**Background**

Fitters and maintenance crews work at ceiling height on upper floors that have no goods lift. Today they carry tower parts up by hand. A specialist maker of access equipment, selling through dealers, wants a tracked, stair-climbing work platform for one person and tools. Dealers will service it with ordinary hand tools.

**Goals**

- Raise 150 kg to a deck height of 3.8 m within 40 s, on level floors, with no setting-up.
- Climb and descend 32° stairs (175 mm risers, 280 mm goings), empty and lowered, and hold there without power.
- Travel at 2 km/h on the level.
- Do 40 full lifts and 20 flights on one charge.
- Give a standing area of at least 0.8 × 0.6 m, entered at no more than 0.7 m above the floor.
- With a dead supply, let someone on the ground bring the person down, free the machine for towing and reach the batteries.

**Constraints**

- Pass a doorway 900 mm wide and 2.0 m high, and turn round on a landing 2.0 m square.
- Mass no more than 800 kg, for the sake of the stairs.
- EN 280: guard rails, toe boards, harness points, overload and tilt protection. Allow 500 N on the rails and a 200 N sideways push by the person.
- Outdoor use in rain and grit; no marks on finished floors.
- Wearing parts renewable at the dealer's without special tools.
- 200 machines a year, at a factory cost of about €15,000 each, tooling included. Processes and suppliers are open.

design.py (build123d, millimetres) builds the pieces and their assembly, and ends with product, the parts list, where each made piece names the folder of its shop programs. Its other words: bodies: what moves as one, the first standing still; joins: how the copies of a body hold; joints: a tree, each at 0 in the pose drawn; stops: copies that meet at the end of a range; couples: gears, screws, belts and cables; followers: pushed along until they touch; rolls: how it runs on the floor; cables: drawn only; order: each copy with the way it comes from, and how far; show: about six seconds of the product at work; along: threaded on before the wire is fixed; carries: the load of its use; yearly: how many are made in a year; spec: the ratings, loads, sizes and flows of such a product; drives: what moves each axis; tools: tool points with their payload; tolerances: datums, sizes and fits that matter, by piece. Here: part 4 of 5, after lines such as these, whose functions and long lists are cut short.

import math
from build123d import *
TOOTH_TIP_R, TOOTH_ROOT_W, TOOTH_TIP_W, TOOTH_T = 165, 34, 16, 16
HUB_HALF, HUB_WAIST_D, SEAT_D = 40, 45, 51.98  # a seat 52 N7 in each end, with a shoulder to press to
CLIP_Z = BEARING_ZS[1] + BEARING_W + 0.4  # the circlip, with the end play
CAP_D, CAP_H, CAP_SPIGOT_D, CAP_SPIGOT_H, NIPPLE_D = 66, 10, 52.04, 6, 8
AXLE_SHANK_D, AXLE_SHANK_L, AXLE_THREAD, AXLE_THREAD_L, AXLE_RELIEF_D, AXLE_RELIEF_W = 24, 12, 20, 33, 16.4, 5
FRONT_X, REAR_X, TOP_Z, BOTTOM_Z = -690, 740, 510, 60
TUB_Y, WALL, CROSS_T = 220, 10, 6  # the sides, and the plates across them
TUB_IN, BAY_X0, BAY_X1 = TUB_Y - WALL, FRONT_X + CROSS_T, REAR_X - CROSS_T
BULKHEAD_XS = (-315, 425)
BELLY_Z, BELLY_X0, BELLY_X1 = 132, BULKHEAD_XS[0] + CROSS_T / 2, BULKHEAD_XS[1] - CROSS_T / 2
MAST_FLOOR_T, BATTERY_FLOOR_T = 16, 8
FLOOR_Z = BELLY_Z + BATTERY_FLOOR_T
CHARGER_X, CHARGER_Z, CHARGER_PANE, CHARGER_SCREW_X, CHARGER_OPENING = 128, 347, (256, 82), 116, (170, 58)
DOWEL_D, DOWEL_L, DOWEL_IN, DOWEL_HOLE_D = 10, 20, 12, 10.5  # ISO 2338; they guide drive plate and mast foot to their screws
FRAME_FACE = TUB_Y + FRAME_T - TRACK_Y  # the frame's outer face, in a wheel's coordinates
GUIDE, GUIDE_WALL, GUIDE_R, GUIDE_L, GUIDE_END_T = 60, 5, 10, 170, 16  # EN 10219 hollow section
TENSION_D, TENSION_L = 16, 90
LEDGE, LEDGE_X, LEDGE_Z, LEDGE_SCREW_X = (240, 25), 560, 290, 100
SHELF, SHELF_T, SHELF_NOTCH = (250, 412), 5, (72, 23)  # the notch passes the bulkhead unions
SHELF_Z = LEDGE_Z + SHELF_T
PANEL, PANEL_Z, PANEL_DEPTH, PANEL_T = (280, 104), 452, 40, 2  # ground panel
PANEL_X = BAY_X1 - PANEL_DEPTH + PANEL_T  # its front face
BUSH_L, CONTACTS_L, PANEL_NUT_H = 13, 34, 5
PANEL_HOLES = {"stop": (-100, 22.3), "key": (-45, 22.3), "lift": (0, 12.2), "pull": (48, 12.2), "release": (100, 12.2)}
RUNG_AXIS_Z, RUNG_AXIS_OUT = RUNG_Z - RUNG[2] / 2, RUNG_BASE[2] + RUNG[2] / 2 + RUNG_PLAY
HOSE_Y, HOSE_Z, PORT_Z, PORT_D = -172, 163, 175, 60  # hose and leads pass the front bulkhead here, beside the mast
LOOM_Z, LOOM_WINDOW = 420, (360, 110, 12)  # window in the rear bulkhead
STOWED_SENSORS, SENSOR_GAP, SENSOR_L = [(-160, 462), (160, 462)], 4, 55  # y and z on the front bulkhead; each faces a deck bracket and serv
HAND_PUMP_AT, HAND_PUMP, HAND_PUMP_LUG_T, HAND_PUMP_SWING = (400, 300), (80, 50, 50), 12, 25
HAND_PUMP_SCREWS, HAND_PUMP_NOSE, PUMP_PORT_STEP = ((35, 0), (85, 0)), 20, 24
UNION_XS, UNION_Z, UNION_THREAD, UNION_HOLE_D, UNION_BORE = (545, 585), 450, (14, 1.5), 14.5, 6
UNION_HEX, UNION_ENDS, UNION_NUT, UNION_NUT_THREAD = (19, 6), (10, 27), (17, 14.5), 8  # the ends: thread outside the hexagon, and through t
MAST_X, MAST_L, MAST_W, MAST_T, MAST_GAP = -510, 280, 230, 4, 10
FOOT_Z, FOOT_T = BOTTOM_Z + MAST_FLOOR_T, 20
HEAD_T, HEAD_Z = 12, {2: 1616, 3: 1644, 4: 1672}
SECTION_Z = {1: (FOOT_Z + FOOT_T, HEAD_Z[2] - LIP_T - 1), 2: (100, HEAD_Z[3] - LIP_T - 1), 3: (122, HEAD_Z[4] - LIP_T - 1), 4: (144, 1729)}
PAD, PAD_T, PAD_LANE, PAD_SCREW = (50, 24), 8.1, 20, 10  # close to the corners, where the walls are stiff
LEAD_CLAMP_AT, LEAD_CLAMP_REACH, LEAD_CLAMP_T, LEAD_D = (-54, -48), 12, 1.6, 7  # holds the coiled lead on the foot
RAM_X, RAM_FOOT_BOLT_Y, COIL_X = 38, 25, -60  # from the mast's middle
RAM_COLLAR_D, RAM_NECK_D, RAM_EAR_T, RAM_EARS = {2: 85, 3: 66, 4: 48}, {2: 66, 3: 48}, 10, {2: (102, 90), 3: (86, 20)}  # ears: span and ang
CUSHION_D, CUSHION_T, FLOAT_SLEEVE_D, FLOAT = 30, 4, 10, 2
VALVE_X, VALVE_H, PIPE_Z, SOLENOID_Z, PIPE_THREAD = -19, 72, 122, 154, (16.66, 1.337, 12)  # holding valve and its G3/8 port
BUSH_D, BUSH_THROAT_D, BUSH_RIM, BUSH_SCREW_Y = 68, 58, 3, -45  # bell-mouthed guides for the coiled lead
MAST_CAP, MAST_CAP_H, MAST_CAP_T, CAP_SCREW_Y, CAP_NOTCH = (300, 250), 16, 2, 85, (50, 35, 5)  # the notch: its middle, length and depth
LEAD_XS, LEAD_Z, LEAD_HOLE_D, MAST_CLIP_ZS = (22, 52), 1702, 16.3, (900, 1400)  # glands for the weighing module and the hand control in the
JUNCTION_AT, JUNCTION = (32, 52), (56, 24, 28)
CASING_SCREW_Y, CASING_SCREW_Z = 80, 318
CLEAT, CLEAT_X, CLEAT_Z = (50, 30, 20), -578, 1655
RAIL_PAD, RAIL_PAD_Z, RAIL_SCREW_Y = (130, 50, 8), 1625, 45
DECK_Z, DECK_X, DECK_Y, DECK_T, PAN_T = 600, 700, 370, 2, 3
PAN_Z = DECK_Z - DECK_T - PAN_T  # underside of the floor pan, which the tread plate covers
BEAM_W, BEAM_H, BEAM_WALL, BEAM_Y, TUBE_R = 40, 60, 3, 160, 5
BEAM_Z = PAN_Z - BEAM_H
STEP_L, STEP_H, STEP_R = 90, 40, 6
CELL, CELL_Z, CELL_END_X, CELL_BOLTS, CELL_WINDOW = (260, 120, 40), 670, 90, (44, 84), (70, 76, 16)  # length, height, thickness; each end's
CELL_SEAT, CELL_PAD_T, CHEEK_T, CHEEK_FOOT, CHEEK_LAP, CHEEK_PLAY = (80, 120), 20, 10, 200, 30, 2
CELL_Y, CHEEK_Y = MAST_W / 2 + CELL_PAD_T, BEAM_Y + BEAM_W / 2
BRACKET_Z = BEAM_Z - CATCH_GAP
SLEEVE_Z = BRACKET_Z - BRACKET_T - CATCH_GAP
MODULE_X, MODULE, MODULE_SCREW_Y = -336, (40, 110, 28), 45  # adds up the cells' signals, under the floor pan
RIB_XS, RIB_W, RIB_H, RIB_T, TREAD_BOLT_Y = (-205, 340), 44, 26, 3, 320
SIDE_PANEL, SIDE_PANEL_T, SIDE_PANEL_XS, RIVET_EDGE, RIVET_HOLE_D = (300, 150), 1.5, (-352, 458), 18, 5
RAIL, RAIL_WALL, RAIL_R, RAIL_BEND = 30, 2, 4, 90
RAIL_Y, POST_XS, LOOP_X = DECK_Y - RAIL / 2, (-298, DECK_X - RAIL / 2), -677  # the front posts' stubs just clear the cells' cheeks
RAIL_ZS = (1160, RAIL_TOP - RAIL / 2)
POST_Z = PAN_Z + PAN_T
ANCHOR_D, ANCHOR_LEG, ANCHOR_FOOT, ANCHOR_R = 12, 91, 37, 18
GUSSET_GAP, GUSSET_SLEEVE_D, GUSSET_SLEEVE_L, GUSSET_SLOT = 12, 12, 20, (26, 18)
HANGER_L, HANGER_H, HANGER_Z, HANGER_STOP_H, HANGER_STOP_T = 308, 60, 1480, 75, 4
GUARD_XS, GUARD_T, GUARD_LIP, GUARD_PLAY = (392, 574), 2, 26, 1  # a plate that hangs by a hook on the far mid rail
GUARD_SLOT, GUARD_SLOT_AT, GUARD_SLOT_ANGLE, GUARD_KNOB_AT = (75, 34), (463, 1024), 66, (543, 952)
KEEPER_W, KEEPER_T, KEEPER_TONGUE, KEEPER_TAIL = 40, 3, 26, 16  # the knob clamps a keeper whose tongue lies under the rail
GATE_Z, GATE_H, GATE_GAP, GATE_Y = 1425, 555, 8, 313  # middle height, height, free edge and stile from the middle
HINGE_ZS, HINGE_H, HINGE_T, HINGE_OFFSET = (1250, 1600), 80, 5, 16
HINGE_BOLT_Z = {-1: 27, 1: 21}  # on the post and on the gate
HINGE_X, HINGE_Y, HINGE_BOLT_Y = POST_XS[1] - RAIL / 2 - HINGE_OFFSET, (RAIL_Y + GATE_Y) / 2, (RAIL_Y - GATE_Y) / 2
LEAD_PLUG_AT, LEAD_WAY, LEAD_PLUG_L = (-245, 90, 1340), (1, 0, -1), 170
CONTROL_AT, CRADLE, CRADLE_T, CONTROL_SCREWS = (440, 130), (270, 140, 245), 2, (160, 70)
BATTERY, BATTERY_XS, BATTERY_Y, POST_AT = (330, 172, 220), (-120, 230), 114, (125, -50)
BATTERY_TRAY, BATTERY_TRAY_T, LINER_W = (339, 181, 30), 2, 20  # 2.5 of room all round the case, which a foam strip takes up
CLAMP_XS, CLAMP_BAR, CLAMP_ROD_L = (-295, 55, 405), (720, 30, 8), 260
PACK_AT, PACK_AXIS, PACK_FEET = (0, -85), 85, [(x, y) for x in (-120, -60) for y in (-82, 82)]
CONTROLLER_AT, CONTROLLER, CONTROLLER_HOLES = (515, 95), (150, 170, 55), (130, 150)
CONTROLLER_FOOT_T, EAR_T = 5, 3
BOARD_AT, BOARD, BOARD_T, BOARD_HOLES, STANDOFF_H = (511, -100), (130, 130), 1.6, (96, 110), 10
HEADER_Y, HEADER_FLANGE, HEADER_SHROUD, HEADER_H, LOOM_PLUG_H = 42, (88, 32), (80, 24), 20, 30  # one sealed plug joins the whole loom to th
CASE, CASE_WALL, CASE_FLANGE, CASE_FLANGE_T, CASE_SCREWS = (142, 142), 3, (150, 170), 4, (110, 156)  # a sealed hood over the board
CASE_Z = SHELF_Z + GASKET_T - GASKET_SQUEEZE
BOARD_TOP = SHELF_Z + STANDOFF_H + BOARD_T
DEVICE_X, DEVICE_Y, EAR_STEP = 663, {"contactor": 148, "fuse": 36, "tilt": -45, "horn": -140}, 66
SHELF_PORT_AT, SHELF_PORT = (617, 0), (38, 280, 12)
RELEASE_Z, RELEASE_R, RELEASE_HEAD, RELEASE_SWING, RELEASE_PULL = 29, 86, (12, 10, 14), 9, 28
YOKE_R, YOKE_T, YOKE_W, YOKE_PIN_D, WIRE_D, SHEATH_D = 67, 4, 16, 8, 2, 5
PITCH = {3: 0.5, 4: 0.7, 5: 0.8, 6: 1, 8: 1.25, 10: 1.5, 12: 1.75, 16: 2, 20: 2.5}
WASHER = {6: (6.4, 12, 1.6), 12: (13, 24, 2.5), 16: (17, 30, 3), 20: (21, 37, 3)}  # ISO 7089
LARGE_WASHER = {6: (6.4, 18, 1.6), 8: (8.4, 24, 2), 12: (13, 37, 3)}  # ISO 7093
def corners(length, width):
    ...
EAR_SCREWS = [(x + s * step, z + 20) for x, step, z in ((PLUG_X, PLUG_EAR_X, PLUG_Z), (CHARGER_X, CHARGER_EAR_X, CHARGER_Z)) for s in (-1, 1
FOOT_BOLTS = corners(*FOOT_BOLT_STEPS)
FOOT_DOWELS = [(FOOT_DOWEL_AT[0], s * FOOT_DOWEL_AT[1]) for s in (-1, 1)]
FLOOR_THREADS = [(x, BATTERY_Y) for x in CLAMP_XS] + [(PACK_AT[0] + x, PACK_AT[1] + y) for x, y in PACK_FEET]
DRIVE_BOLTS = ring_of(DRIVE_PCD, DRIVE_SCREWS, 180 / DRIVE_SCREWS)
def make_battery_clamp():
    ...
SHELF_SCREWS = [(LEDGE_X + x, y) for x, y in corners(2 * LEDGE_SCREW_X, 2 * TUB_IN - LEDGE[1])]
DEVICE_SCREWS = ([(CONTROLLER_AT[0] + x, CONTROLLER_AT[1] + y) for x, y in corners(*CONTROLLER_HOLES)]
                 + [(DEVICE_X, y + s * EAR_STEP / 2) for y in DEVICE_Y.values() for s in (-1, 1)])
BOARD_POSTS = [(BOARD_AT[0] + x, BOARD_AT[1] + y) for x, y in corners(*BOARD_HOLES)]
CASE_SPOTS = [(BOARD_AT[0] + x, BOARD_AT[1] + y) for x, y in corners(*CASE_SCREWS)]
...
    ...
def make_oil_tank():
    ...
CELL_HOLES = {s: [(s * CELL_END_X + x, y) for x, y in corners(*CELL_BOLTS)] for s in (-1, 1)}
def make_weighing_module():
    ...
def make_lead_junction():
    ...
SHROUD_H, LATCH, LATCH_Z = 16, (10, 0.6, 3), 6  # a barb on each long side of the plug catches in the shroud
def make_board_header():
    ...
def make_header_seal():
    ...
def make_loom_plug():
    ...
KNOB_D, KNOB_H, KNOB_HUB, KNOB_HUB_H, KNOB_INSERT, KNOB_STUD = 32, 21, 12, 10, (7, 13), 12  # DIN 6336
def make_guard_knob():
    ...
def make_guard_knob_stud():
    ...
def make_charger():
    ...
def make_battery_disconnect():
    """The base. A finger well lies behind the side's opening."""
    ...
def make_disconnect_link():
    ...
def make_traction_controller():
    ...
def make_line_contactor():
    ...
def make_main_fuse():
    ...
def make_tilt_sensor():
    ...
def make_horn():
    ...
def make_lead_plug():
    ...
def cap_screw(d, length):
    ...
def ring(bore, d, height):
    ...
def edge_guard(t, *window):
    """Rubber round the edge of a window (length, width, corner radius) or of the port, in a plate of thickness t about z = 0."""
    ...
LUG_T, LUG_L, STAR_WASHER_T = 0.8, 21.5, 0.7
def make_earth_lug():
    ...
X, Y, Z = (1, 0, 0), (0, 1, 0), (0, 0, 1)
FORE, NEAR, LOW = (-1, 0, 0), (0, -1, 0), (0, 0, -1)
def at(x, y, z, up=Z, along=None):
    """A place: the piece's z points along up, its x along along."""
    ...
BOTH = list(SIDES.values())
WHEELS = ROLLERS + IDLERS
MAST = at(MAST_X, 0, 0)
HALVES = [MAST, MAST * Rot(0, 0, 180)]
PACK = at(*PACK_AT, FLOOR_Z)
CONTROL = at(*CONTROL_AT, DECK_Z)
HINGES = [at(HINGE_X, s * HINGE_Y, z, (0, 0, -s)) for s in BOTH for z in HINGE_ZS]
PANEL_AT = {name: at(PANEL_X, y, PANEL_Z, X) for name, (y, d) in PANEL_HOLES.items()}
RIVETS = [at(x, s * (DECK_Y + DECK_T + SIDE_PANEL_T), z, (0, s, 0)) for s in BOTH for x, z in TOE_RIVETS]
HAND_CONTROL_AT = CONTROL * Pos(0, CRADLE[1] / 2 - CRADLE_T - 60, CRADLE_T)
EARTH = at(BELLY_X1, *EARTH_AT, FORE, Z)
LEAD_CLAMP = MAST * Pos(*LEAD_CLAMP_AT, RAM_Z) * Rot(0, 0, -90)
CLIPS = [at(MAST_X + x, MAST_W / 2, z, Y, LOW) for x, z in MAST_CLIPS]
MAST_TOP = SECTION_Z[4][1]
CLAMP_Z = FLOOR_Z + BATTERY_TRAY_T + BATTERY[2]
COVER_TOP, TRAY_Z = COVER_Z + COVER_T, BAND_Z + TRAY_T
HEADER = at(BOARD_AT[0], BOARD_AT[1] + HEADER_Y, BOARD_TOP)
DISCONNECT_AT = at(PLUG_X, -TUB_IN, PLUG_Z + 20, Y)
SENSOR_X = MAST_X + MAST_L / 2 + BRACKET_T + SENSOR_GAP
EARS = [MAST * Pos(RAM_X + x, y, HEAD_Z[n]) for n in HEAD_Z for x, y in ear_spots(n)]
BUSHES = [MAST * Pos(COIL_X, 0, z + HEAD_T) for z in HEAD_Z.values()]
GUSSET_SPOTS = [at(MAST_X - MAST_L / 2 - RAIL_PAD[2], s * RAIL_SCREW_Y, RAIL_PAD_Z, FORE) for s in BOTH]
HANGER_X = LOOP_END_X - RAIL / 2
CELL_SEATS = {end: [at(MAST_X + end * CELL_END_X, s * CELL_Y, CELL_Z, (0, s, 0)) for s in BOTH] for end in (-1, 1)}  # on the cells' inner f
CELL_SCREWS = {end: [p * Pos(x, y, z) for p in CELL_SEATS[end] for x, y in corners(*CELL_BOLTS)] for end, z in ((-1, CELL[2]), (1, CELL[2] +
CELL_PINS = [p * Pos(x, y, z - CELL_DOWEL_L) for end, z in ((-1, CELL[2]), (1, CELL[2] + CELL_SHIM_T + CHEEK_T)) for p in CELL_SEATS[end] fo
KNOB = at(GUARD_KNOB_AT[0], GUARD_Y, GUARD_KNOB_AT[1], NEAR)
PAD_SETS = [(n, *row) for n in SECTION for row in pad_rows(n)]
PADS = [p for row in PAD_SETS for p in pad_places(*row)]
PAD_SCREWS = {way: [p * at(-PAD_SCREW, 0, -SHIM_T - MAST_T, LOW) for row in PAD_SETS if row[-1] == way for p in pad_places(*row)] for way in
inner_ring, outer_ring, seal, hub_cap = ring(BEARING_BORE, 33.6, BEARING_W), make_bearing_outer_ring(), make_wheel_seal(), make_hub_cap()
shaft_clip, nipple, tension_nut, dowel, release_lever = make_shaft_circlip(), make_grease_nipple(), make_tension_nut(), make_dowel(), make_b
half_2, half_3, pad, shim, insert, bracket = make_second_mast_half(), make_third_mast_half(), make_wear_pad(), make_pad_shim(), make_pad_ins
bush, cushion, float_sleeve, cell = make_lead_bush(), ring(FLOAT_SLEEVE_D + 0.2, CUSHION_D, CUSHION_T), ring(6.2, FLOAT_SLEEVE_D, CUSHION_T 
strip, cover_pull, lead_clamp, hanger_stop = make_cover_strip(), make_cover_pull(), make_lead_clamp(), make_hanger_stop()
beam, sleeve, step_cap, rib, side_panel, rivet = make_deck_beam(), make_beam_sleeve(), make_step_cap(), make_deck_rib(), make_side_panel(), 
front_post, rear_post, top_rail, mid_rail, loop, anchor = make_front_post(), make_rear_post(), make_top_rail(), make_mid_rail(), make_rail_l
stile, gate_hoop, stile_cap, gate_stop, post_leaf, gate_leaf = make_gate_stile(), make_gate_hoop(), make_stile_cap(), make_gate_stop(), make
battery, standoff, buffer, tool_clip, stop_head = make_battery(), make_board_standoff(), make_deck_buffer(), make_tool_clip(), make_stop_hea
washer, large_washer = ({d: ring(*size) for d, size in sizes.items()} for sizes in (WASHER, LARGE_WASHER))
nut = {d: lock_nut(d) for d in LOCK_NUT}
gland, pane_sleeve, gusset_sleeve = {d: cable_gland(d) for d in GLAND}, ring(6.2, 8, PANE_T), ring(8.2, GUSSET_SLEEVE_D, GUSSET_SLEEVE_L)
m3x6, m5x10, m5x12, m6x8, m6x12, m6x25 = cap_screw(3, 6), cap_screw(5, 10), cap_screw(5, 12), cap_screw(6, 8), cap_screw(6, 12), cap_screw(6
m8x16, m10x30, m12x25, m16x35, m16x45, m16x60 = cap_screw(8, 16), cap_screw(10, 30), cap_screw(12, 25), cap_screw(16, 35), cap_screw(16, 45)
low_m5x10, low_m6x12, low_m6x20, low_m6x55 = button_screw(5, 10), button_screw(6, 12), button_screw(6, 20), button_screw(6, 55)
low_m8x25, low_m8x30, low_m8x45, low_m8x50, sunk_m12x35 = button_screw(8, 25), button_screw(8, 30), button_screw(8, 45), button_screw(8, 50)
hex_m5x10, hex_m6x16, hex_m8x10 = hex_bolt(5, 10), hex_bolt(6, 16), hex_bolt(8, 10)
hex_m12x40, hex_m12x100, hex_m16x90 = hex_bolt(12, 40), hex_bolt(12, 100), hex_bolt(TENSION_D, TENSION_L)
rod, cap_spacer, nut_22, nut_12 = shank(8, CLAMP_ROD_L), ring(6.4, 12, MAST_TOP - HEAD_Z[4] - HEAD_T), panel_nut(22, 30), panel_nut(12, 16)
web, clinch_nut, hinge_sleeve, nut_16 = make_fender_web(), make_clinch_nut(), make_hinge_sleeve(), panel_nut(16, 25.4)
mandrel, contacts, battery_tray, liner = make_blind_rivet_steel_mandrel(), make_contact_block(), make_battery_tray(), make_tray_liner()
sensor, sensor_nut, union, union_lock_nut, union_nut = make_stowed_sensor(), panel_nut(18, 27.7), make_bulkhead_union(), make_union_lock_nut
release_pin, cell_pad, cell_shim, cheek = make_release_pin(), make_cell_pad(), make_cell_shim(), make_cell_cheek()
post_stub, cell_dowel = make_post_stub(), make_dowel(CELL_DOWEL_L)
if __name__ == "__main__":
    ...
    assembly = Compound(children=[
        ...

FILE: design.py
        *[p * Pos(0, 0, CLIP_Z) * shaft_clip for p in WHEELS],  # Shaft circlip
        *[p * Pos(0, 0, HUB_HALF) * hub_cap for p in WHEELS],  # Hub cap
        *[p * Pos(0, 0, HUB_HALF + CAP_H) * nipple for p in WHEELS],  # Grease nipple

        *[at(x, BATTERY_Y, FLOOR_Z) * battery_tray for x in BATTERY_XS],  # Battery tray
        *[at(x, BATTERY_Y, FLOOR_Z) * liner for x in BATTERY_XS],  # Tray liner
        *[at(x, BATTERY_Y, FLOOR_Z + BATTERY_TRAY_T) * battery for x in BATTERY_XS],  # Battery
        at(CLAMP_XS[1], BATTERY_Y, CLAMP_Z) * make_battery_clamp(),  # Battery clamp-1
        *[at(x, BATTERY_Y, BELLY_Z + CLAMP_ROD_L) * rod for x in CLAMP_XS],  # Clamp rod
        *[at(x, BATTERY_Y, CLAMP_Z + CLAMP_BAR[2]) * nut[8] for x in CLAMP_XS],  # Clamp nut
        PACK * make_pump_manifold(),  # Pump manifold-1
        PACK * make_pump_motor(),  # Pump motor-1
        PACK * make_oil_tank(),  # Oil tank-1
        *[PACK * Pos(x, y, 6) * m8x16 for x, y in PACK_FEET],  # Power pack screw, thread lock
        at(CHARGER_X, -TUB_IN, CHARGER_Z, Y) * Rot(0, 0, 180) * make_charger(),  # Battery charger-1
        DISCONNECT_AT * make_battery_disconnect(),  # Battery disconnect-1
        DISCONNECT_AT * make_disconnect_link(),  # Disconnect link-1
        *[at(x, 3 - TUB_IN, z, Y) * m6x12 for x, z in EAR_SCREWS],  # Mounting screw, nylon patch
        at(0, 0, LEDGE_Z) * make_control_shelf(),  # Control shelf-1
        *[at(x, y, SHELF_Z) * m6x12 for x, y in SHELF_SCREWS],  # Shelf screw, thread lock
        at(*CONTROLLER_AT, SHELF_Z) * make_traction_controller(),  # Traction controller-1
        at(DEVICE_X, DEVICE_Y["contactor"], SHELF_Z) * make_line_contactor(),  # Line contactor-1
        at(DEVICE_X, DEVICE_Y["fuse"], SHELF_Z) * make_main_fuse(),  # Main fuse-1
        at(DEVICE_X, DEVICE_Y["tilt"], SHELF_Z) * make_tilt_sensor(),  # Tilt sensor-1
        at(DEVICE_X, DEVICE_Y["horn"], SHELF_Z) * make_horn(),  # Horn-1
        *[at(x, y, SHELF_Z + (CONTROLLER_FOOT_T if k < 4 else EAR_T)) * m5x10 for k, (x, y) in enumerate(DEVICE_SCREWS)],  # Device screw, nylon patch
        *[at(x, y, SHELF_Z) * standoff for x, y in BOARD_POSTS],  # Board standoff
        at(*BOARD_AT, SHELF_Z + STANDOFF_H) * make_main_board(),  # Main board-1
        *[at(x, y, BOARD_TOP) * m3x6 for x, y in BOARD_POSTS],  # Board screw
        HEADER * make_board_header(),  # Board header-1
        HEADER * Pos(0, 0, HEADER_H) * make_header_seal(),  # Header seal-1
        HEADER * Pos(0, 0, HEADER_H + SHROUD_H) * make_loom_plug(),  # Loom plug-1
        at(*BOARD_AT, SHELF_Z) * make_case_gasket(),  # Case gasket-1
        at(*BOARD_AT, CASE_Z) * make_board_case(),  # Board case-1
        *[at(x, y, CASE_Z + CASE_FLANGE_T) * m5x12 for x, y in CASE_SPOTS],  # Case screw, nylon patch
        PANEL_AT["stop"] * panel_front(22, 29.5, 11),  # Emergency stop body-1
        PANEL_AT["stop"] * contacts,  # Emergency stop contacts-1
        PANEL_AT["stop"] * Pos(0, 0, 11) * stop_head,  # Emergency stop head-1
        PANEL_AT["key"] * make_key_switch(),  # Key switch-1
        PANEL_AT["key"] * contacts,  # Key switch contacts-1
        PANEL_AT["lift"] * make_lift_switch(),  # Lift switch-1
        PANEL_AT["pull"] * make_lowering_pull(),  # Lowering pull-1
        PANEL_AT["release"] * make_release_pull(),  # Brake release pull-1
        PANEL_AT["release"] * make_release_handle(),  # Brake release handle-1
        *[PANEL_AT[name] * nut_22 for name in ("stop", "key")],  # Large panel nut
        *[PANEL_AT[name] * Pos(0, 0, z) * nut_12 for name, z in (("lift", PANEL_T + PANEL_NUT_H), ("pull", 0), ("release", 0))],  # Small panel nut
        *[at(SENSOR_X, y, z, X) * sensor for y, z in STOWED_SENSORS],  # Stowed sensor
        *[at(BELLY_X0 - PANEL_T, y, z, FORE) * sensor_nut for y, z in STOWED_SENSORS],  # Sensor nut
        EARTH * ring(6.4, 11, STAR_WASHER_T),  # Earth washer-1
        EARTH * Pos(0, 0, STAR_WASHER_T) * make_earth_lug(),  # Earth lug-1
        EARTH * Pos(0, 0, STAR_WASHER_T + LUG_T) * cap_screw(6, 10),  # Earth screw-1
        at(BULKHEAD_XS[0], HOSE_Y, PORT_Z, X) * edge_guard(CROSS_T),  # Bulkhead grommet-1
        at(BULKHEAD_XS[1], 0, LOOM_Z, X) * edge_guard(CROSS_T, *LOOM_WINDOW),  # Bulkhead edge strip-1
        at(*SHELF_PORT_AT, LEDGE_Z + SHELF_T / 2) * edge_guard(SHELF_T, *SHELF_PORT),  # Shelf edge strip-1

        MAST * Pos(0, 0, FOOT_Z) * make_mast_foot(),  # Mast foot-1
        *[MAST * Pos(x, y, FOOT_Z - DOWEL_IN) * dowel for x, y in FOOT_DOWELS],  # Foot dowel
        *[MAST * Pos(x, y, RAM_Z) * m16x35 for x, y in FOOT_BOLTS],  # Foot screw
        *[MAST * at(x, y, FOOT_Z, LOW) * sunk_m12x35 for x, y in RAM_FOOT_BOLTS],  # Cylinder screw
        LEAD_CLAMP * lead_clamp,  # Lead clamp-1
        LEAD_CLAMP * Pos(0, 0, LEAD_CLAMP_T) * m6x12,  # Lead clamp screw, thread lock-1
        HALVES[0] * make_first_mast_half(),  # First mast half-1
        HALVES[1] * make_first_front_half(),  # First front half-1
        *[p * half_2 for p in HALVES],  # Second mast half
        *[p * half_3 for p in HALVES],  # Third mast half
        HALVES[0] * make_outer_rear_half(),  # Outer rear half-1
        HALVES[1] * make_outer_front_half(),  # Outer front half-1
        MAST * Pos(0, 0, SECTION_Z[2][0]) * make_second_collar(),  # Second collar-1
        MAST * Pos(0, 0, SECTION_Z[3][0]) * make_third_collar(),  # Third collar-1
        MAST * Pos(0, 0, SECTION_Z[4][0]) * make_outer_collar(),  # Outer collar-1
        *[p * pad for p in PADS],  # Wear pad
        *[p * shim for p in PADS],  # Pad shim
        *[p * at(-PAD_SCREW, 0, 0, LOW) * insert for p in PADS],  # Pad insert
        *[p * low_m5x10 for p in PAD_SCREWS[-1]],  # Pad screw, nylon patch
        *[p * hex_m5x10 for p in PAD_SCREWS[1]],  # Pad bolt, nylon patch
        MAST * Pos(RAM_X, 0, 0) * make_cylinder_barrel(),  # Lift cylinder barrel-1
        MAST * Pos(RAM_X, 0, 0) * cylinder_stage(1),  # Lift cylinder first stage-1
        MAST * Pos(RAM_X, 0, 0) * cylinder_stage(2),  # Lift cylinder second stage-1
        MAST * Pos(RAM_X, 0, 0) * cylinder_stage(3),  # Lift cylinder third stage-1
        at(MAST_X + VALVE_X, -VALVE_Y, PIPE_Z, NEAR) * make_feed_pipe(),  # Feed pipe-1
        MAST * Pos(0, 0, HEAD_Z[2]) * make_second_head(),  # Second head-1
        MAST * Pos(0, 0, HEAD_Z[3]) * make_third_head(),  # Third head-1
        MAST * Pos(0, 0, HEAD_Z[4]) * make_outer_head(),  # Outer head-1
        *[p * Pos(0, 0, -CUSHION_T) * cushion for p in EARS],  # Head cushion
        *[p * Pos(0, 0, -CUSHION_T) * float_sleeve for p in EARS],  # Float sleeve
        *[p * Pos(0, 0, HEAD_T) * large_washer[6] for p in EARS],  # Collar washer
        *[p * Pos(0, 0, HEAD_T + LARGE_WASHER[6][2]) * m6x25 for p in EARS],  # Collar screw
        *[p * bush for p in BUSHES],  # Lead bush
        *[p * Pos(0, BUSH_SCREW_Y, BUSH_RIM) * low_m5x10 for p in BUSHES],  # Bush screw, nylon patch
        *[at(MAST_X, s * MAST_W / 2, BRACKET_Z, Z, (s, 0, 0)) * bracket for s in BOTH],  # Deck bracket
        at(CLEAT_X, -MAST_W / 2, CLEAT_Z, NEAR) * make_mast_cleat(),  # Mast cleat-1
        at(MAST_X - MAST_L / 2, 0, RAIL_PAD_Z, FORE) * make_rail_pad(),  # Rail pad-1
        *[p * Pos(0, 0, -CELL_PAD_T) * cell_pad for p in CELL_SEATS[-1]],  # Cell pad
        *[at(MAST_X - MAST_L / 2, s * CASING_SCREW_Y, CASING_SCREW_Z, FORE) * hex_m8x10 for s in BOTH],  # Casing screw, thread lock

        MAST * Pos(*JUNCTION_AT, HEAD_Z[4] + HEAD_T) * make_lead_junction(),  # Lead junction-1
        MAST * Pos(*JUNCTION_AT, HEAD_Z[4] + HEAD_T + JUNCTION[2]) * cap_screw(5, 35),  # Junction screw, nylon patch-1
        *[at(MAST_X + x, MAST_W / 2, LEAD_Z, Y) * gland[16] for x in LEAD_XS],  # Mast cable gland
        *[at(MAST_X + x, MAST_W / 2 - MAST_T + PANEL_T, LEAD_Z, Y) * nut_16 for x in LEAD_XS],  # Gland nut
        *[p * lead_clamp for p in CLIPS],  # Mast lead clip
        *[p * Pos(0, 0, LEAD_CLAMP_T) * m6x8 for p in CLIPS],  # Mast clip screw, thread lock
        *[at(MAST_X, s * CAP_SCREW_Y, HEAD_Z[4] + HEAD_T) * cap_spacer for s in BOTH],  # Cap spacer
        at(MAST_X, 0, MAST_TOP + MAST_CAP_T, LOW) * make_mast_cap(),  # Mast cap-1
        *[at(MAST_X, s * CAP_SCREW_Y, MAST_TOP + MAST_CAP_T) * low_m6x55 for s in BOTH],  # Cap screw

        *[at(0, s * BEAM_Y, BEAM_Z + BEAM_H / 2) * beam for s in BOTH],  # Deck beam
        *[at(x, y, SLEEVE_Z) * sleeve for x, y in DECK_BOLTS],  # Beam sleeve
        *[at(MAST_X + CELL_END_X, s * (CHEEK_Y + CHEEK_T / 2), CELL_Z, NEAR) * cheek for s in BOTH],  # Cell cheek
        at(DECK_X - STEP_L / 2, 0, PAN_Z - STEP_H / 2) * make_rear_step(),  # Rear step-1
        *[at(DECK_X - STEP_L / 2, s * (DECK_Y - DECK_T / 2), PAN_Z - STEP_H / 2) * step_cap for s in BOTH],  # Step cap
        *[at(x, s * RIB_Y, PAN_Z) * rib for x in RIB_XS for s in BOTH],  # Deck rib
        *[at(POST_XS[0], s * RIB_Y, BEAM_Z + BEAM_H / 2, Z, (s, 0, 0)) * post_stub for s in BOTH],  # Post stub
        at(0, 0, PAN_Z) * make_floor_pan(),  # Floor pan-1
        at(0, 0, POST_Z) * make_tread_plate(),  # Tread plate-1
        *[at(x, y, DECK_Z) * low_m6x20 for x, y in TREAD_BOLTS],  # Tread screw
        *[at(x, y, PAN_Z - RIB_T, LOW) * nut[6] for x, y in TREAD_BOLTS],  # Tread nut
        at(0, -DECK_Y, 0) * make_near_toe_board(),  # Near toe board-1
        at(0, DECK_Y, 0) * make_far_toe_board(),  # Far toe board-1
        at(-DECK_X, 0, 0) * make_front_toe_board(),  # Front toe board-1
        at(DECK_X, 0, POST_Z) * make_gate_sill(),  # Gate sill-1
        *[at(x, s * (DECK_Y + DECK_T), SIDE_PANEL_Z, (0, s, 0)) * side_panel for s in BOTH for x in SIDE_PANEL_XS],  # Side panel
        *[p * rivet for p in RIVETS],  # Panel rivet
        *[p * mandrel for p in RIVETS],  # Rivet mandrel
        *[at(POST_XS[0], s * RAIL_Y, POST_Z) * front_post for s in BOTH],  # Front post
        *[at(POST_XS[1], s * RAIL_Y, POST_Z) * rear_post for s in BOTH],  # Rear post
        *[at(POST_XS[0] + RAIL / 2, s * RAIL_Y, RAIL_ZS[0], X) * mid_rail for s in BOTH],  # Mid rail
        *[at(LOOP_END_X, s * RAIL_Y, RAIL_ZS[1], X, Z) * top_rail for s in BOTH],  # Top rail
        *[at(LOOP_END_X, 0, z) * loop for z in RAIL_ZS],  # Rail loop
        at(POST_XS[1] - (RAIL + ANCHOR_D) / 2, -RAIL_Y, RAIL_ZS[0] - (RAIL + ANCHOR_D) / 2, NEAR, FORE) * anchor,  # Harness anchor-1
        at(POST_XS[0] + (RAIL + ANCHOR_D) / 2, RAIL_Y, RAIL_ZS[0] + (RAIL + ANCHOR_D) / 2, NEAR) * anchor,  # Harness anchor-2
        at(GUSSET_X, 0, GUSSET_Z) * make_rail_gusset(),  # Rail gusset-1
        *[p * gusset_sleeve for p in GUSSET_SPOTS],  # Gusset sleeve
        *[p * Pos(0, 0, GUSSET_SLEEVE_L) * large_washer[8] for p in GUSSET_SPOTS],  # Gusset washer
        *[p * Pos(0, 0, GUSSET_SLEEVE_L + LARGE_WASHER[8][2]) * low_m8x30 for p in GUSSET_SPOTS],  # Gusset screw, thread lock
        at(HANGER_X, HANGER_Y, HANGER_Z) * make_control_hanger(),  # Control hanger-1
        *[at(HANGER_X, HANGER_Y + s * (HANGER_L + HANGER_STOP_T) / 2, HANGER_Z - HANGER_H / 2) * hanger_stop for s in BOTH],  # Hanger stop
        at(0, 0, 0) * make_rail_guard(),  # Rail guard-1
        at(GUARD_KNOB_AT[0], GUARD_Y + GUARD_T, GUARD_KNOB_AT[1]) * make_guard_keeper(),  # Guard keeper-1
        KNOB * at(0, 0, -GUARD_T - KEEPER_T, LOW) * clinch_nut,  # Guard nut-1
        KNOB * make_guard_knob(),  # Guard knob-1
        KNOB * make_guard_knob_stud(),  # Guard knob stud-1
        *[at(MAST_X, s * (CELL_Y + CELL[2] / 2), CELL_Z, NEAR) * cell for s in BOTH],  # Load cell
        *[p * Pos(0, 0, CELL[2]) * cell_shim for p in CELL_SEATS[1]],  # Cell shim
        *[p * washer[16] for end in (-1, 1) for p in CELL_SCREWS[end]],  # Cell washer
        *[p * Pos(0, 0, WASHER[16][2]) * m16x60 for p in CELL_SCREWS[-1]],  # Cell screw, thread lock
        *[p * Pos(0, 0, WASHER[16][2]) * m16x45 for p in CELL_SCREWS[1]],  # Cheek screw, thread lock
        *[p * cell_dowel for p in CELL_PINS],  # Cell dowel
        at(MODULE_X, 0, PAN_Z) * make_weighing_module(),  # Weighing module-1
        *[at(x, y, POST_Z) * low_m5x10 for x, y in MODULE_SCREWS],  # Module screw, nylon patch
        *[at(x, y, POST_Z) * hex_m12x100 for x, y in DECK_BOLTS],  # Deck bolt
        *[at(x, y, SLEEVE_Z, LOW) * large_washer[12] for x, y in DECK_BOLTS],  # Deck washer
        *[at(x, y, SLEEVE_Z - LARGE_WASHER[12][2], LOW) * nut[12] for x, y in DECK_BOLTS],  # Deck nut
        *[at(POST_XS[1], s * GATE_Y, STILE_Z) * stile for s in BOTH],  # Gate stile
        *[at(POST_XS[1], s * (GATE_Y - RAIL / 2), GATE_Z, X, (0, s, 0)) * gate_hoop for s in BOTH],  # Gate hoop
        *[at(POST_XS[1], s * GATE_Y, GATE_Z + k * (GATE_H - DECK_T) / 2) * stile_cap for s in BOTH for k in BOTH],  # Stile cap
        *[at(POST_XS[1], s * y, z, X) * hinge_sleeve for leaf, y in ((-1, RAIL_Y), (1, GATE_Y)) for s in BOTH for z in HINGE_BOLT_ZS[leaf]],  # Hinge sleeve
        *[p * post_leaf for p in HINGES],  # Spring hinge post leaf
        *[p * gate_leaf for p in HINGES],  # Spring hinge gate leaf
        *[p * at(HINGE_OFFSET + RAIL, 0, 0, X) * gate_stop for p in HINGES],  # Gate stop
        *[p * at(HINGE_OFFSET - HINGE_T, -HINGE_BOLT_Y, k * HINGE_BOLT_Z[-1], FORE) * low_m8x45 for p in HINGES for k in BOTH],  # Post hinge screw
        *[p * at(HINGE_OFFSET - HINGE_T, HINGE_BOLT_Y, k * HINGE_BOLT_Z[1], FORE) * low_m8x50 for p in HINGES for k in BOTH],  # Gate hinge screw
        *[p * at(HINGE_OFFSET + RAIL, HINGE_BOLT_Y, k * HINGE_BOLT_Z[1], X) * nut[8] for p in HINGES for k in BOTH],  # Hinge nut
        CONTROL * make_control_cradle(),  # Control cradle-1
        HAND_CONTROL_AT * make_hand_control(),  # Hand control-1
        HAND_CONTROL_AT * Pos(-85, 0, 150) * stop_head,  # Hand control stop button-1
        *[CONTROL * at(x, CRADLE[1] / 2, 70 + z, Y) * m5x12 for x, z in corners(*CONTROL_SCREWS)],  # Cradle screw, nylon patch
        at(*LEAD_PLUG_AT, LEAD_WAY) * make_lead_plug(),  # Lead plug-1
    ])


# ---------------------------------------------------------------- product

BLACK, GREY, YELLOW = "#17181a paint", "#b7bec6 paint", "#ece92e paint"
S235, S355 = "mild steel S235", "structural steel S355"
TRAVEL_DRIVE = "electric travel drive: planetary gearbox 100:1, AC motor 24 V 900 W, 4.3 N m to 2000 rpm, 4000 rpm at most, spring brake 16 N m, encoder"
LIFT_CYLINDER = "telescopic hydraulic cylinder, single acting, 3 stages 63/45/32 x 3200 with end cushions, 100 bar, with solenoid holding valve, flow limiter and manual release"
POWER_PACK = "hydraulic power pack 24 V 2200 W, 11 l/min, 11 l tank with raised breather, 70 bar relief and check valves, lowering valve with manual release, and pressure sensor"
HAND_PUMP_UNIT = "hydraulic hand pump 25 cm3, with check valves, 70 bar relief and a lever socket 12"
DISCONNECT_UNIT = "battery disconnect 350 A: panel base and pull-out link with sprung contacts and handle"
CONNECTOR = "sealed 48-way connector, IP67, 17 A: upright board header with flange seal, and keyed, latching plug"
BEARING, KNOB_UNIT = "deep-groove ball bearing 6205 C3, 25 x 52 x 15, open", "star knob 32, M6x12 stud, DIN 6336"
HAND_CONTROL = "platform control unit 24 V, CAN, with joystick, enabling grip and emergency stop"
STOP_BUTTON = "mushroom emergency stop button for a 22 mm hole, IP65, two NC contacts 10 A"
KEY_SWITCH = "key switch for a 22 mm hole, ground-off-platform, IP65, 10 A"
RIVET = "steel blind rivet 4.8 x 8, dome, zinc steel, grip 2 to 4"
SPRING_HINGE = "heavy self-closing spring hinge 80 x 72 x 5"
PROP_PIN = "steel pin 12 x 320 with stop collar and rubber grip"
BEACON = "low LED beacon 24 V 2 W, amber, M16 x 1.5"
RELEASE_UNIT = "sprung T-handle with Bowden cable for the brakes' release, stroke 28, M12"
FOLDING_STEP = "folding step 300 x 140, 200 kg, with a spring detent up and down"


def made(names, material, finish):
    return {name: {"folder": name.lower().replace(" ", "_"), "material": material, "finish": finish} for name in names}


def bought(what, material, finish, grams, **more):
    return {"bought": what, "material": material, "finish": finish, "grams": grams, **more}


def thread(d, start, end, male=False, pitch=None):
    return {"male": male, "d": d, "pitch": pitch or PITCH[d], "from": list(start), "to": list(end)}


def tapped(d, points, z0, z1):
    return [thread(d, (x, y, z0), (x, y, z1)) for x, y in points]


def c(name, first=1, count=1):
    """Names of copies."""
    return [f"{name}-{k}" for k in range(first, first + count)]


def one(*names):
    return [f"{name}-1" for name in names]


pieces = {
    **made(["Near tub side", "Far tub side", "Front plate", "Rear plate", "Tail plate", "Front bulkhead", "Rear bulkhead", "Mast floor", "Battery floor", "Motor floor",
            "Near fender", "Far fender", "Fender tray", "Fender web", "Idler guide", "Guide end", "Shelf ledge", "Ground panel", "Battery cover", "Motor cover",
            "Cover strip", "Disconnect plate", "Battery tray", "Battery clamp", "Idler slide", "Rail guard", "Guard keeper"], S235, BLACK),
    **made(["Track frame", "Drive plate", "Gate stop"], S355, BLACK),
    **made(["Idler axle"], "alloy steel 42CrMo4", BLACK),
    **made(["Sprocket"], "wear steel 450 HB", BLACK),
    **made(["Track roller", "Idler"], "cast iron", BLACK),
    **made(["Roller axle"], "alloy steel 42CrMo4", "zinc steel"),
    **made(["Hub cap"], "free-cutting steel 11SMnPb30", BLACK),
    **made(["Control shelf", "Cell shim"], S235, "zinc steel"),
    **made(["Battery cover gasket", "Motor cover gasket", "Case gasket"], "rubber EPDM", "black rubber"),
    **made(["Board case"], "PA12", "dark grey paint"),
    **made(["Lead bush"], "PA12", "white plastic"),
    **made(["Charger window"], "acrylic", "clear"),
    **made(["Main board"], "FR4", "green"),
    **made(["First mast half", "First front half", "Second mast half", "Third mast half", "Outer rear half", "Outer front half", "Second collar", "Third collar",
            "Outer collar", "Cell pad"], S355, GREY),
    **made(["Mast foot", "Second head", "Third head", "Outer head", "Deck bracket", "Mast cleat", "Rail pad", "Mast cap"], S235, GREY),
    **made(["Wear pad"], "acetal (POM)", "black plastic"),
    **made(["Deck beam", "Post stub", "Cell cheek", "Front post", "Rear post", "Mid rail", "Top rail", "Rail loop", "Harness anchor", "Gate stile", "Gate hoop"], S355, YELLOW),
    **made(["Beam sleeve", "Rear step", "Step cap", "Deck rib", "Floor pan", "Near toe board", "Far toe board", "Front toe board", "Gate sill", "Rail gusset",
            "Control hanger", "Hanger stop", "Stile cap", "Hinge sleeve"], S235, YELLOW),
    **made(["Tread plate"], "aluminium 5052-H32", "aluminium"),
    **made(["Side panel", "Control cradle", "Pad shim"], "stainless steel 304", "stainless steel"),
    "Rubber track": bought("rubber track 150 x 72 x 44, non-marking, steel cord belt", "rubber", "#cfcfcb rubber", 21000),
    "Final drive spindle": bought(TRAVEL_DRIVE, "steel", BLACK, 6500, threads=tapped(10, DRIVE_BOLTS, FRAME_FACE, FRAME_FACE + 18)),
    "Final drive hub": bought(TRAVEL_DRIVE, "steel", BLACK, 11500, threads=tapped(12, SPROCKET_HOLES, -TOOTH_T / 2, -TOOTH_T / 2 - 18)),
    "Final drive bearing": bought(TRAVEL_DRIVE, "bearing steel", "steel", 500),
    "Final drive sun shaft": bought(TRAVEL_DRIVE, "steel", "steel", 300),
    "Oil plug": bought(TRAVEL_DRIVE, "steel", "zinc steel", 5),
    "Travel motor stator": bought(TRAVEL_DRIVE, "steel", "dark grey paint", 5500),
    "Travel motor rotor": bought(TRAVEL_DRIVE, "steel", "steel", 2300),
    "Travel brake body": bought(TRAVEL_DRIVE, "steel", "zinc steel", 2350,
                                threads=[thread(6, (s * (YOKE_R - 0.2), 0, RELEASE_Z), (s * (YOKE_R - 12), 0, RELEASE_Z)) for s in BOTH]),
    "Brake release lever": bought("hand release yoke for the 16 N m spring brake, 80 N at 9 degrees, with an M6 eye", "steel", "zinc steel", 135,
                                  threads=[thread(6, (0, -RELEASE_HEAD[1] / 2, RELEASE_R), (0, RELEASE_HEAD[1] / 2, RELEASE_R))]),
    "Release pin, thread lock": bought("pivot screw of the hand release yoke, shoulder 8 x 4.4, M6", "steel", "zinc steel", 9, threads=[thread(6, (0, 0, 0), (0, 0, -9), True)]),
    **{name: bought(what, "brass", "nickel plated", grams, threads=[thread(6, (0, 0, 0), (0, 0, -RELEASE_HEAD[1]), True)]) for name, what, grams in (
        ("Release nipple seat", "Bowden nipple seat M6 for a 2 mm wire", 6), ("Release adjuster", "Bowden adjuster M6 for a 5 mm sheath", 11))},
    "Travel brake disc": bought(TRAVEL_DRIVE, "steel", "dark grey", 250),
    "Motor encoder": bought(TRAVEL_DRIVE, "PA6", "black plastic", 80),
    "Wheel bearing inner ring": bought(BEARING, "bearing steel", "steel", 45),
    "Wheel bearing outer ring": bought(BEARING, "bearing steel", "steel", 83),
    "Wheel seal": bought("rotary shaft seal 32 x 52 x 7, type A, nbr", "rubber", "black rubber", 20),
    "Shaft circlip": bought("shaft circlip DIN 471 25 x 1.2, groove 23.9 x 1.3", "spring steel", "blackened spring steel", 1.8, flexible=True),
    "Grease nipple": bought("straight cone grease nipple M8 x 1", "zinc steel", "zinc steel", 4.4, threads=[thread(8, (0, 0, -5.5), (0, 0, 0), True, 1)]),
    "Lift cylinder barrel": bought(LIFT_CYLINDER, "steel", BLACK, 20000, threads=[
        *tapped(12, [(0, y) for x, y in RAM_FOOT_BOLTS], RAM_Z, RAM_Z + 20),
        thread(PIPE_THREAD[0], (VALVE_X - RAM_X, -VALVE_Y, PIPE_Z), (VALVE_X - RAM_X, PIPE_THREAD[2] + 2 - VALVE_Y, PIPE_Z), False, PIPE_THREAD[1])]),
    **{f"Lift cylinder {name} stage": bought(LIFT_CYLINDER, "steel", "chrome", grams, threads=tapped(6, ear_spots(n), RAM_TOP[n - 2] + RAM_EAR_T, RAM_TOP[n - 2]))
       for name, n, grams in (("first", 2, 12500), ("second", 3, 7000), ("third", 4, 9700))},
    "Feed pipe": bought("hydraulic standpipe G3/8 x 140 with sealing collar, hexagon at its outer end and swivel elbow, 250 bar", "zinc steel", "zinc steel", 220,
                        threads=[thread(PIPE_THREAD[0], (0, 0, -PIPE_THREAD[2]), (0, 0, 0), True, PIPE_THREAD[1])]),
    "Head cushion": bought("polyurethane washer 30 x 10.2 x 5, 90 Shore A", "TPU", "red rubber", 4),
    "Float sleeve": bought("steel spacer sleeve 10 x 6.2 x 16", "zinc steel", "zinc steel", 6),
    "Gusset sleeve": bought("steel spacer sleeve 12 x 8.2 x 20", "zinc steel", "zinc steel", 9.5),
    "Collar washer": bought("large or penny washer ISO7093 M6, 18 x 1.6, zinc steel", "mild steel", "zinc steel", 2.79),
    "Gusset washer": bought("large or penny washer ISO7093 M8, 24 x 2, zinc steel", "mild steel", "zinc steel", 6.23),
    "Deck washer": bought("large or penny washer ISO7093 M12, 37 x 3, zinc steel", "mild steel", "zinc steel", 22.2),
    "Pad insert": {"bought": "INSERT M5x5"},
    "Hand pump body": bought(HAND_PUMP_UNIT, "steel", BLACK, 1400, threads=tapped(8, HAND_PUMP_SCREWS, 0, 16)),
    "Hand pump socket": bought(HAND_PUMP_UNIT, "steel", "red paint", 190),
    "Bulkhead union": bought("straight bulkhead union 8L, M14 x 1.5, ISO 8434-1, 315 bar", "zinc steel", "zinc steel", 48, threads=[
        thread(UNION_THREAD[0], (0, 0, z0), (0, 0, z1), True, UNION_THREAD[1]) for z0, z1 in ((-UNION_ENDS[1], 0), (UNION_HEX[1], UNION_HEX[1] + UNION_ENDS[0]))]),
    "Union lock nut": bought("bulkhead lock nut M14 x 1.5", "zinc steel", "zinc steel", 7, threads=[thread(UNION_THREAD[0], (0, 0, 0), (0, 0, UNION_HEX[1]), False, UNION_THREAD[1])]),
    "Union nut": bought("union nut 8L, M14 x 1.5, with its cutting ring or hose nipple", "zinc steel", "zinc steel", 17,
                        threads=[thread(UNION_THREAD[0], (0, 0, -UNION_NUT_THREAD), (0, 0, 0), False, UNION_THREAD[1])]),
    "Folding step base": bought(FOLDING_STEP, "cast steel", BLACK, 2400),
    "Folding step tread": bought(FOLDING_STEP, "aluminium", BLACK, 1400),
    "Load cell": bought("moment-compensated plate load cell for work platforms, 10 kN and 2.5 kN m, two bridges, 0.1%, 260 x 120 x 40, IP67, with two dowel holes at each end", "aluminium", "aluminium", 2600,
                        threads=tapped(16, CELL_HOLES[1], -CELL[2] / 2, CELL[2] / 2)),
    "Cell dowel": bought("hardened dowel pin 10 x 50, with an internal thread to draw it out by", "steel", "steel", 30),
    "Weighing module": bought("platform overload module 24 V 2 W for two load cells, two channels: CAN and a safety contact, IP67", "aluminium", "black paint", 200,
                              threads=tapped(5, [(0, y) for x, y in MODULE_SCREWS], 0, -10)),
    "Lead junction": bought("potted Y junction for three leads of up to 7 cores, IP67", "PA6", "black plastic", 50),
    "Cover pull": bought("flush pull with a closed cup, 110 x 40", "PA6", "black plastic", 30),
    "Guard knob": bought(KNOB_UNIT, "pa6, glass-filled", "black plastic", 9),
    "Guard knob stud": bought(KNOB_UNIT, "zinc steel", "zinc steel", 5.8, threads=[thread(6, (0, 0, 0), (0, 0, -KNOB_STUD), True)]),
    "Board header": bought(CONNECTOR, "PBT-GF30", "black plastic", 58),
    "Header seal": bought(CONNECTOR, "silicone", "orange rubber", 2),
    "Loom plug": bought(CONNECTOR, "PBT-GF30", "black plastic", 75),
    "Pump manifold": bought(POWER_PACK, "aluminium", "aluminium", 5500),
    "Pump motor": bought(POWER_PACK, "steel", BLACK, 10500),
    "Oil tank": bought(POWER_PACK, "HDPE", "white plastic", 8200),
    "Tray liner": bought("self-adhesive EPDM foam strip 20 x 4, 1000 long", "foam", "black rubber", 12),
    "Battery": bought("lithium iron phosphate battery 12 V 100 Ah, 330 x 172 x 220, M8 terminals, 200 A, with battery management for two in series", "PP", "dark grey plastic", 13000),
    "Battery charger": bought("on-board battery charger 24 V 15 A with display, for lithium iron phosphate batteries", "aluminium", "light grey paint", 2200),
    "Battery disconnect": bought(DISCONNECT_UNIT, "PC", "dark grey plastic", 550),
    "Disconnect link": bought(DISCONNECT_UNIT, "PC", "dark grey plastic", 300),
    "Mains plug": bought("inline mains plug 230 V 10 A, IP67", "brass", "chrome", 90),
    "Traction controller": bought("two-channel AC traction motor controller 24 V, limited to 2 x 90 A, CAN, key input with precharge, full-speed input, "
                                  "brake outputs with a feed of their own", "aluminium", "dark grey paint", 2000),
    "Line contactor": bought("line contactor 250 A, coil 24 V 8 W, with mirror contact", "PA6-GF30", "black plastic", 450),
    "Main fuse": bought("fuse holder with 200 A main fuse, 25 A charger fuse and 7.5 A control fuse", "PA6-GF30", "red plastic", 120),
    "Tilt sensor": bought("two-axis tilt switch 24 V, 1.5 and 3 degrees, two independent channels, on when level", "PA6-GF30", "blue plastic", 150),
    "Horn": bought("motion alarm sounder 24 V 3 W", "ABS", "black plastic", 120),
    "Stowed sensor": bought("inductive proximity sensor M18 x 1, 24 V, 8 mm", "brass", "nickel plated", 70, threads=[thread(18, (0, 0, 0), (0, 0, SENSOR_L), True, 1)]),
    "Beacon base": bought(BEACON, "PA6", "black plastic", 25, threads=[thread(16, (0, 0, -14), (0, 0, 0), True, 1.5)]),
    "Beacon lens": bought(BEACON, "PC", "#e07a14 plastic", 10),
    "Emergency stop body": bought(STOP_BUTTON, "PA6", "yellow plastic", 14, threads=[thread(22, (0, 0, -BUSH_L), (0, 0, 0), True, 1.5)]),
    "Emergency stop contacts": bought(STOP_BUTTON, "PA6", "grey plastic", 28),
    "Emergency stop head": bought(STOP_BUTTON, "PA6", "red plastic", 14),
    "Key switch": bought(KEY_SWITCH, "PA6", "black plastic", 30, threads=[thread(22, (0, 0, -BUSH_L), (0, 0, 0), True, 1.5)]),
    "Key switch contacts": bought(KEY_SWITCH, "PA6", "grey plastic", 31),
    "Lift switch": bought("toggle switch M12, sprung up-off-down, 10 A", "PA6", "black plastic", 30, threads=[thread(12, (0, 0, -PANEL_T), (0, 0, BUSH_L - PANEL_T), True, 1)]),
    "Lowering pull": bought("T-handle with twin Bowden cable for emergency lowering, M12", "PA6", "red plastic", 25, threads=[thread(12, (0, 0, -BUSH_L), (0, 0, 0), True, 1)]),
    "Brake release pull": bought(RELEASE_UNIT, "brass", "nickel plated", 30, threads=[thread(12, (0, 0, -BUSH_L), (0, 0, 0), True, 1)]),
    "Brake release handle": bought(RELEASE_UNIT, "steel", "yellow plastic", 25),
    **{name: bought(f"panel nut M{d} x {pitch}", *kind, threads=[thread(d, (0, 0, -PANEL_T), (0, 0, -PANEL_T - PANEL_NUT_H), False, pitch)]) for name, d, pitch, *kind in (
        ("Large panel nut", 22, 1.5, "PA6", "grey plastic", 4), ("Small panel nut", 12, 1, "brass", "nickel plated", 3),
        ("Sensor nut", 18, 1, "brass", "nickel plated", 9), ("Gland nut", 16, 1.5, "PA6", "black plastic", 2), ("Beacon nut", 16, 1.5, "PA6", "black plastic", 2))},
    "Small cable gland": {"bought": "GLAND M12", "finish": "black plastic"},
    **{name: {"bought": "GLAND M16", "finish": "black plastic"} for name in ("Large cable gland", "Mast cable gland")},
    "Bulkhead grommet": bought("rubber grommet for a 60 mm hole, 60 x 56, 6 mm panel", "rubber", "black rubber", 10, flexible=True),
    "Bulkhead edge strip": bought("EPDM edge protector strip for 6 mm plate, 920 long", "rubber", "black rubber", 40, flexible=True),
    "Shelf edge strip": bought("EPDM edge protector strip for 5 mm plate, 615 long", "rubber", "black rubber", 25, flexible=True),
    **{name: bought("rubber-lined P-clip for a 7 mm cable, M6", "zinc steel", "zinc steel", 6) for name in ("Lead clamp", "Mast lead clip")},
    "Earth lug": bought("tinned ring lug with a 6.4 hole, crimped on the 2.5 mm2 earth wire", "copper, tinned", "tin", 1.2),
    "Earth washer": bought("serrated lock washer DIN 6798 A 6.4", "spring steel", "zinc steel", 0.4),
    "Window sleeve": bought("steel spacer sleeve 8 x 6.2 x 4", "zinc steel", "zinc steel", 0.6),
    "Hand control": bought(HAND_CONTROL, "ABS", "black plastic", 1500, threads=[thread(5, (x, 60, 70 - CRADLE_T + z), (x, 48, 70 - CRADLE_T + z)) for x,
        z in corners(*CONTROL_SCREWS)]),
    "Hand control stop button": bought(HAND_CONTROL, "PA6", "red plastic", 14),
    "Lead plug": bought("inline circular plug and socket, 6 pole, keyed, IP67", "PA6", "black plastic", 90),
    "Spring hinge post leaf": bought(SPRING_HINGE, "steel", "zinc steel", 180),
    "Spring hinge gate leaf": bought(SPRING_HINGE, "steel", "zinc steel", 220),
    "Prop pin grip": bought(PROP_PIN, "TPE", "black plastic", 70),
    "Prop pin rod": bought(PROP_PIN, "steel", "chrome", 270),
    "Tool clip": bought("spring tool clip 12 mm with foot", "spring steel", "blackened steel", 6, flexible=True),
    "Deck buffer": bought("rubber foot with stud 40 x 18, M8 x 20", "rubber", "black rubber", 45, threads=[thread(8, (0, 0, -20), (0, 0, 0), True)]),
    "Panel rivet": bought(RIVET, "mild steel", "zinc steel", 1.51, set=True),
    "Rivet mandrel": bought(RIVET, "mild steel", "zinc steel", 0.54, set=True),
    "Board standoff": bought("hexagon standoff M3 x 10, male-female, 5.5 across flats, brass", "brass", "brass", 2,
                             threads=[thread(3, (0, 0, -6), (0, 0, 0), True), *tapped(3, [(0, 0)], STANDOFF_H, STANDOFF_H - 7)]),
    "Cap spacer": bought("aluminium spacer 12 x 6.4 x 45", "aluminium", "aluminium", 10),
    # The screws of drives, sprockets, mast foot, cylinder, mast cap and hinge posts also go in with thread lock
    **{name: {"bought": size, "finish": "zinc steel"} for name, size in {
        "Cover bolt, thread lock": "ISO4017 M6x16", "Plate screw, thread lock": "ISO7380 M6x12", "Window screw": "ISO7380 M6x12", "Window washer": "ISO7089 M6",
        "Clip screw": "ISO4762 M5x12", "Clip nut": "ISO7040 M5", "Buffer nut": "ISO7040 M8", "Drive screw": "ISO4762 M10x30", "Sprocket washer": "ISO7089 M12",
        "Sprocket bolt": "ISO4017 M12x40", "Axle washer": "ISO7089 M20", "Axle nut": "ISO7040 M20", "Tension screw": "ISO4017 M16x90",
        "Tension lock nut": "ISO4035 M16", "Clamp rod": "ROD M8x260", "Clamp nut": "ISO7040 M8", "Power pack screw, thread lock": "ISO4762 M8x16",
        "Mounting screw, nylon patch": "ISO4762 M6x12", "Shelf screw, thread lock": "ISO4762 M6x12", "Device screw, nylon patch": "ISO4762 M5x10",
        "Board screw": "ISO4762 M3x6", "Foot screw": "ISO4762 M16x35", "Cylinder screw": "ISO10642 M12x35", "Pad screw, nylon patch": "ISO7380 M5x10",
        "Collar screw": "ISO4762 M6x25", "Cap screw": "ISO7380 M6x55", "Tread screw": "ISO7380 M6x20", "Tread nut": "ISO7040 M6",
        "Gusset screw, thread lock": "ISO7380 M8x30", "Deck bolt": "ISO4017 M12x100", "Deck nut": "ISO7040 M12", "Pad bolt, nylon patch": "ISO4017 M5x10",
        "Cell screw, thread lock": "ISO4762 M16x60-10.9", "Cheek screw, thread lock": "ISO4762 M16x45-10.9", "Cell washer": "ISO7089 M16-300HV",
        "Step screw": "ISO7380 M8x25", "Step nut": "ISO7040 M8",
        "Post hinge screw": "ISO7380 M8x45", "Gate hinge screw": "ISO7380 M8x50", "Hinge nut": "ISO7040 M8", "Cradle screw, nylon patch": "ISO4762 M5x12",
        "Cover nut": "CLINCH M6", "Guard nut": "CLINCH M6", "Earth screw": "ISO4762 M6x10", "Lead clamp screw, thread lock": "ISO4762 M6x12",
        "Drive plate screw, thread lock": "ISO4762 M12x25", "Hand pump screw, thread lock": "ISO4762 M8x16", "Case screw, nylon patch": "ISO4762 M5x12",
        "Bush screw, nylon patch": "ISO7380 M5x10", "Module screw, nylon patch": "ISO7380 M5x10", "Junction screw, nylon patch": "ISO4762 M5x35",
        "Casing screw, thread lock": "ISO4017 M8x10", "Mast clip screw, thread lock": "ISO4762 M6x8"}.items()},
    **{name: {"bought": "ISO2338 10x20"} for name in ("Drive plate dowel", "Foot dowel")},
}

pieces["Battery floor"]["threads"] = tapped(8, FLOOR_THREADS, 0, BATTERY_FLOOR_T)
pieces["Guide end"]["threads"] = tapped(TENSION_D, [(0, 0)], 0, GUIDE_END_T)
pieces["Front bulkhead"]["threads"] = [thread(18, (-CROSS_T / 2, y, z), (CROSS_T / 2, y, z), False, 1) for y, z in STOWED_SENSORS]
pieces["Roller axle"]["threads"] = [thread(AXLE_THREAD, (0, 0, THREAD_Z - AXLE_THREAD_L), (0, 0, THREAD_Z - AXLE_RELIEF_W), True)]

bodies, joints, couples, drives, joins, stops, followers, order = {"chassis": []}, [], [], [], [], [], [], []


def join(how, base, *others):
    joins.extend([base, other, how] for other in others)


def put(copies, way=None, travel=None, **more):
    return {"put": [copies] if isinstance(copies, str) else copies, **({"from": list(way), "travel": travel} if way else {}), **more}


def group(name, steps, way=None, travel=None, **more):
    return [{"group": name, "steps": steps}, put("@" + name, way, travel, **more)]

def pad_screws(n, way):
    """The screws at the foot (way -1) or the head (1) of section n; those at the head have hexagons, for a ratchet spanner from above."""
    return c("Pad bolt, nylon patch", 8 * n - 7, 8) if way > 0 else c("Pad screw, nylon patch", 8 * n - 15, 8)


def pads(n, ways=(-1, 1)):
    """Pads, shims, inserts and screws of section n."""
    return [copy for k, row in enumerate(PAD_SETS) if row[0] == n and row[-1] in ways
            for copies in (*(c(name, 8 * k + 1, 8) for name in PAD_PARTS), pad_screws(n, row[-1])) for copy in copies]


PAD_PARTS = ("Wear pad", "Pad shim", "Pad insert")
HALF_NAMES = {1: one("First mast half", "First front half"), 2: c("Second mast half", 1, 2), 3: c("Third mast half", 1, 2), 4: one("Outer rear half", "Outer front half")}
STAGES = one("Lift cylinder barrel", "Lift cylinder first stage", "Lift cylinder second stage", "Lift cylinder third stage")
HEADS = {2: "Second head-1", 3: "Third head-1", 4: "Outer head-1"}
COLLARS = {2: "Second collar-1", 3: "Third collar-1", 4: "Outer collar-1"}

# Chassis: MAG fillet welds
TUB_SIDES, FENDERS = one("Near tub side", "Far tub side"), one("Near fender", "Far fender")
join("weld", "Battery floor-1", "Front bulkhead-1", "Rear bulkhead-1", *c("Battery tray", 1, 2))
join("weld", "Mast floor-1", "Front bulkhead-1", "Front plate-1")
join("weld", "Motor floor-1", "Rear bulkhead-1")
join("weld", "Tail plate-1", "Motor floor-1", "Rear plate-1")
join("weld", "Rear plate-1", "Ground panel-1")
order += [put("Battery floor-1"), put(c("Battery tray", 1, 2), Z, 20), put("Front bulkhead-1", FORE, 50), put("Rear bulkhead-1", X, 50), put("Mast floor-1", FORE, 50),
          put("Motor floor-1", X, 50)]
order += [put(TUB_SIDES[k], (0, s, 0), 50) for k, s in enumerate(BOTH)] + [put("Front plate-1", FORE, 50)]
order += group("rear wall", [put("Rear plate-1"), put("Ground panel-1", FORE, 50)], X, 80) + [put("Tail plate-1", (1, 0, -1), 50), put(c("Shelf ledge", 1, 2), Z, 260)]
for k, s in enumerate(BOTH):
    out, n = (0, s, 0), k + 1
    join("weld", TUB_SIDES[k], *one("Battery floor", "Mast floor", "Motor floor", "Front bulkhead", "Rear bulkhead", "Front plate", "Rear plate", "Tail plate"), FENDERS[k],
         *(f"{name}-{n}" for name in ("Fender tray", "Fender web", "Track frame", "Idler guide", "Shelf ledge")))
    join("press", FENDERS[k], *c("Cover nut", 4 * k + 1, 4))
    join("weld", FENDERS[k], f"Fender tray-{n}", f"Fender web-{n}", "Front plate-1", "Rear plate-1", *c("Cover strip", 1, 3))
    join("weld", f"Idler guide-{n}", f"Guide end-{n}")
    order += [put(f"Track frame-{n}", out, 200), *group(f"guide {n}", [put(f"Idler guide-{n}"), put(f"Guide end-{n}", X, 30)], out, 200),
              *group(f"fender {n}", [put(FENDERS[k]), put(c("Cover nut", 4 * k + 1, 4), LOW, 120), put(f"Fender web-{n}", LOW, 120)], out, 200),
              put(f"Fender tray-{n}", path=[[0, 0, -30], [0, 200 * s, 0]])]
order += [put(c("Cover strip", 1, 3), Z, 20), put(c("Foot dowel", 1, 2), Z, 450)]
join("press", "Mast floor-1", *c("Foot dowel", 1, 2))

# Hand pump: it draws from the tank and feeds the lift line ahead of the holding valve
order += [put(c("Bulkhead union", 1, 2), Y, 190), put(c("Union lock nut", 1, 2), NEAR, 40), put(c("Union nut", 1, 2), Y, 170), put(c("Union nut", 3, 2), NEAR, 30),
          put(one("Hand pump body", "Hand pump socket"), path=[[0, 0, 11], [0, 150, 0]]), put(c("Hand pump screw, thread lock", 1, 2), LOW, 30)]
bodies["hand pump lever"] = ["Hand pump socket-1"]
joints.append({"name": "hand pump", "type": "hinge", "on": "chassis", "moves": "hand pump lever", "at": [*HAND_PUMP_AT, TRAY_Z + HAND_PUMP[2] / 2], "axis": [0, 0, 1],
               "range": [-HAND_PUMP_SWING, HAND_PUMP_SWING], "holds_by": "hand"})

order += [put(one("Folding step base", "Folding step tread"), X, 50), put(c("Step screw", 1, 4), X, 50), put(c("Step nut", 1, 4), FORE, 30)]
bodies["step"] = ["Folding step tread-1"]
joints.append({"name": "step", "type": "hinge", "on": "chassis", "moves": "step", "at": [REAR_X + RUNG_AXIS_OUT, 0, RUNG_AXIS_Z], "axis": [0, 1, 0], "range": [0, 90],
               "holds_by": one("Folding step tread", "Folding step base")})
stops.append({"joint": "step", "at": 90, "between": one("Folding step tread", "Folding step base")})

# 115 N at the handle lift both brakes, and their springs set them again as soon as it is let go
bodies["release handle"] = ["Brake release handle-1"]
joints.append({"name": "brake release", "type": "slide", "on": "chassis", "moves": "release handle", "at": [PANEL_X, PANEL_HOLES["release"][0], PANEL_Z], "axis": [1, 0, 0],
               "range": [0, RELEASE_PULL], "holds_by": "hand"})
stops += [{"joint": "brake release", "at": end, "between": one("Brake release handle", "Brake release pull")} for end in (0, RELEASE_PULL)]
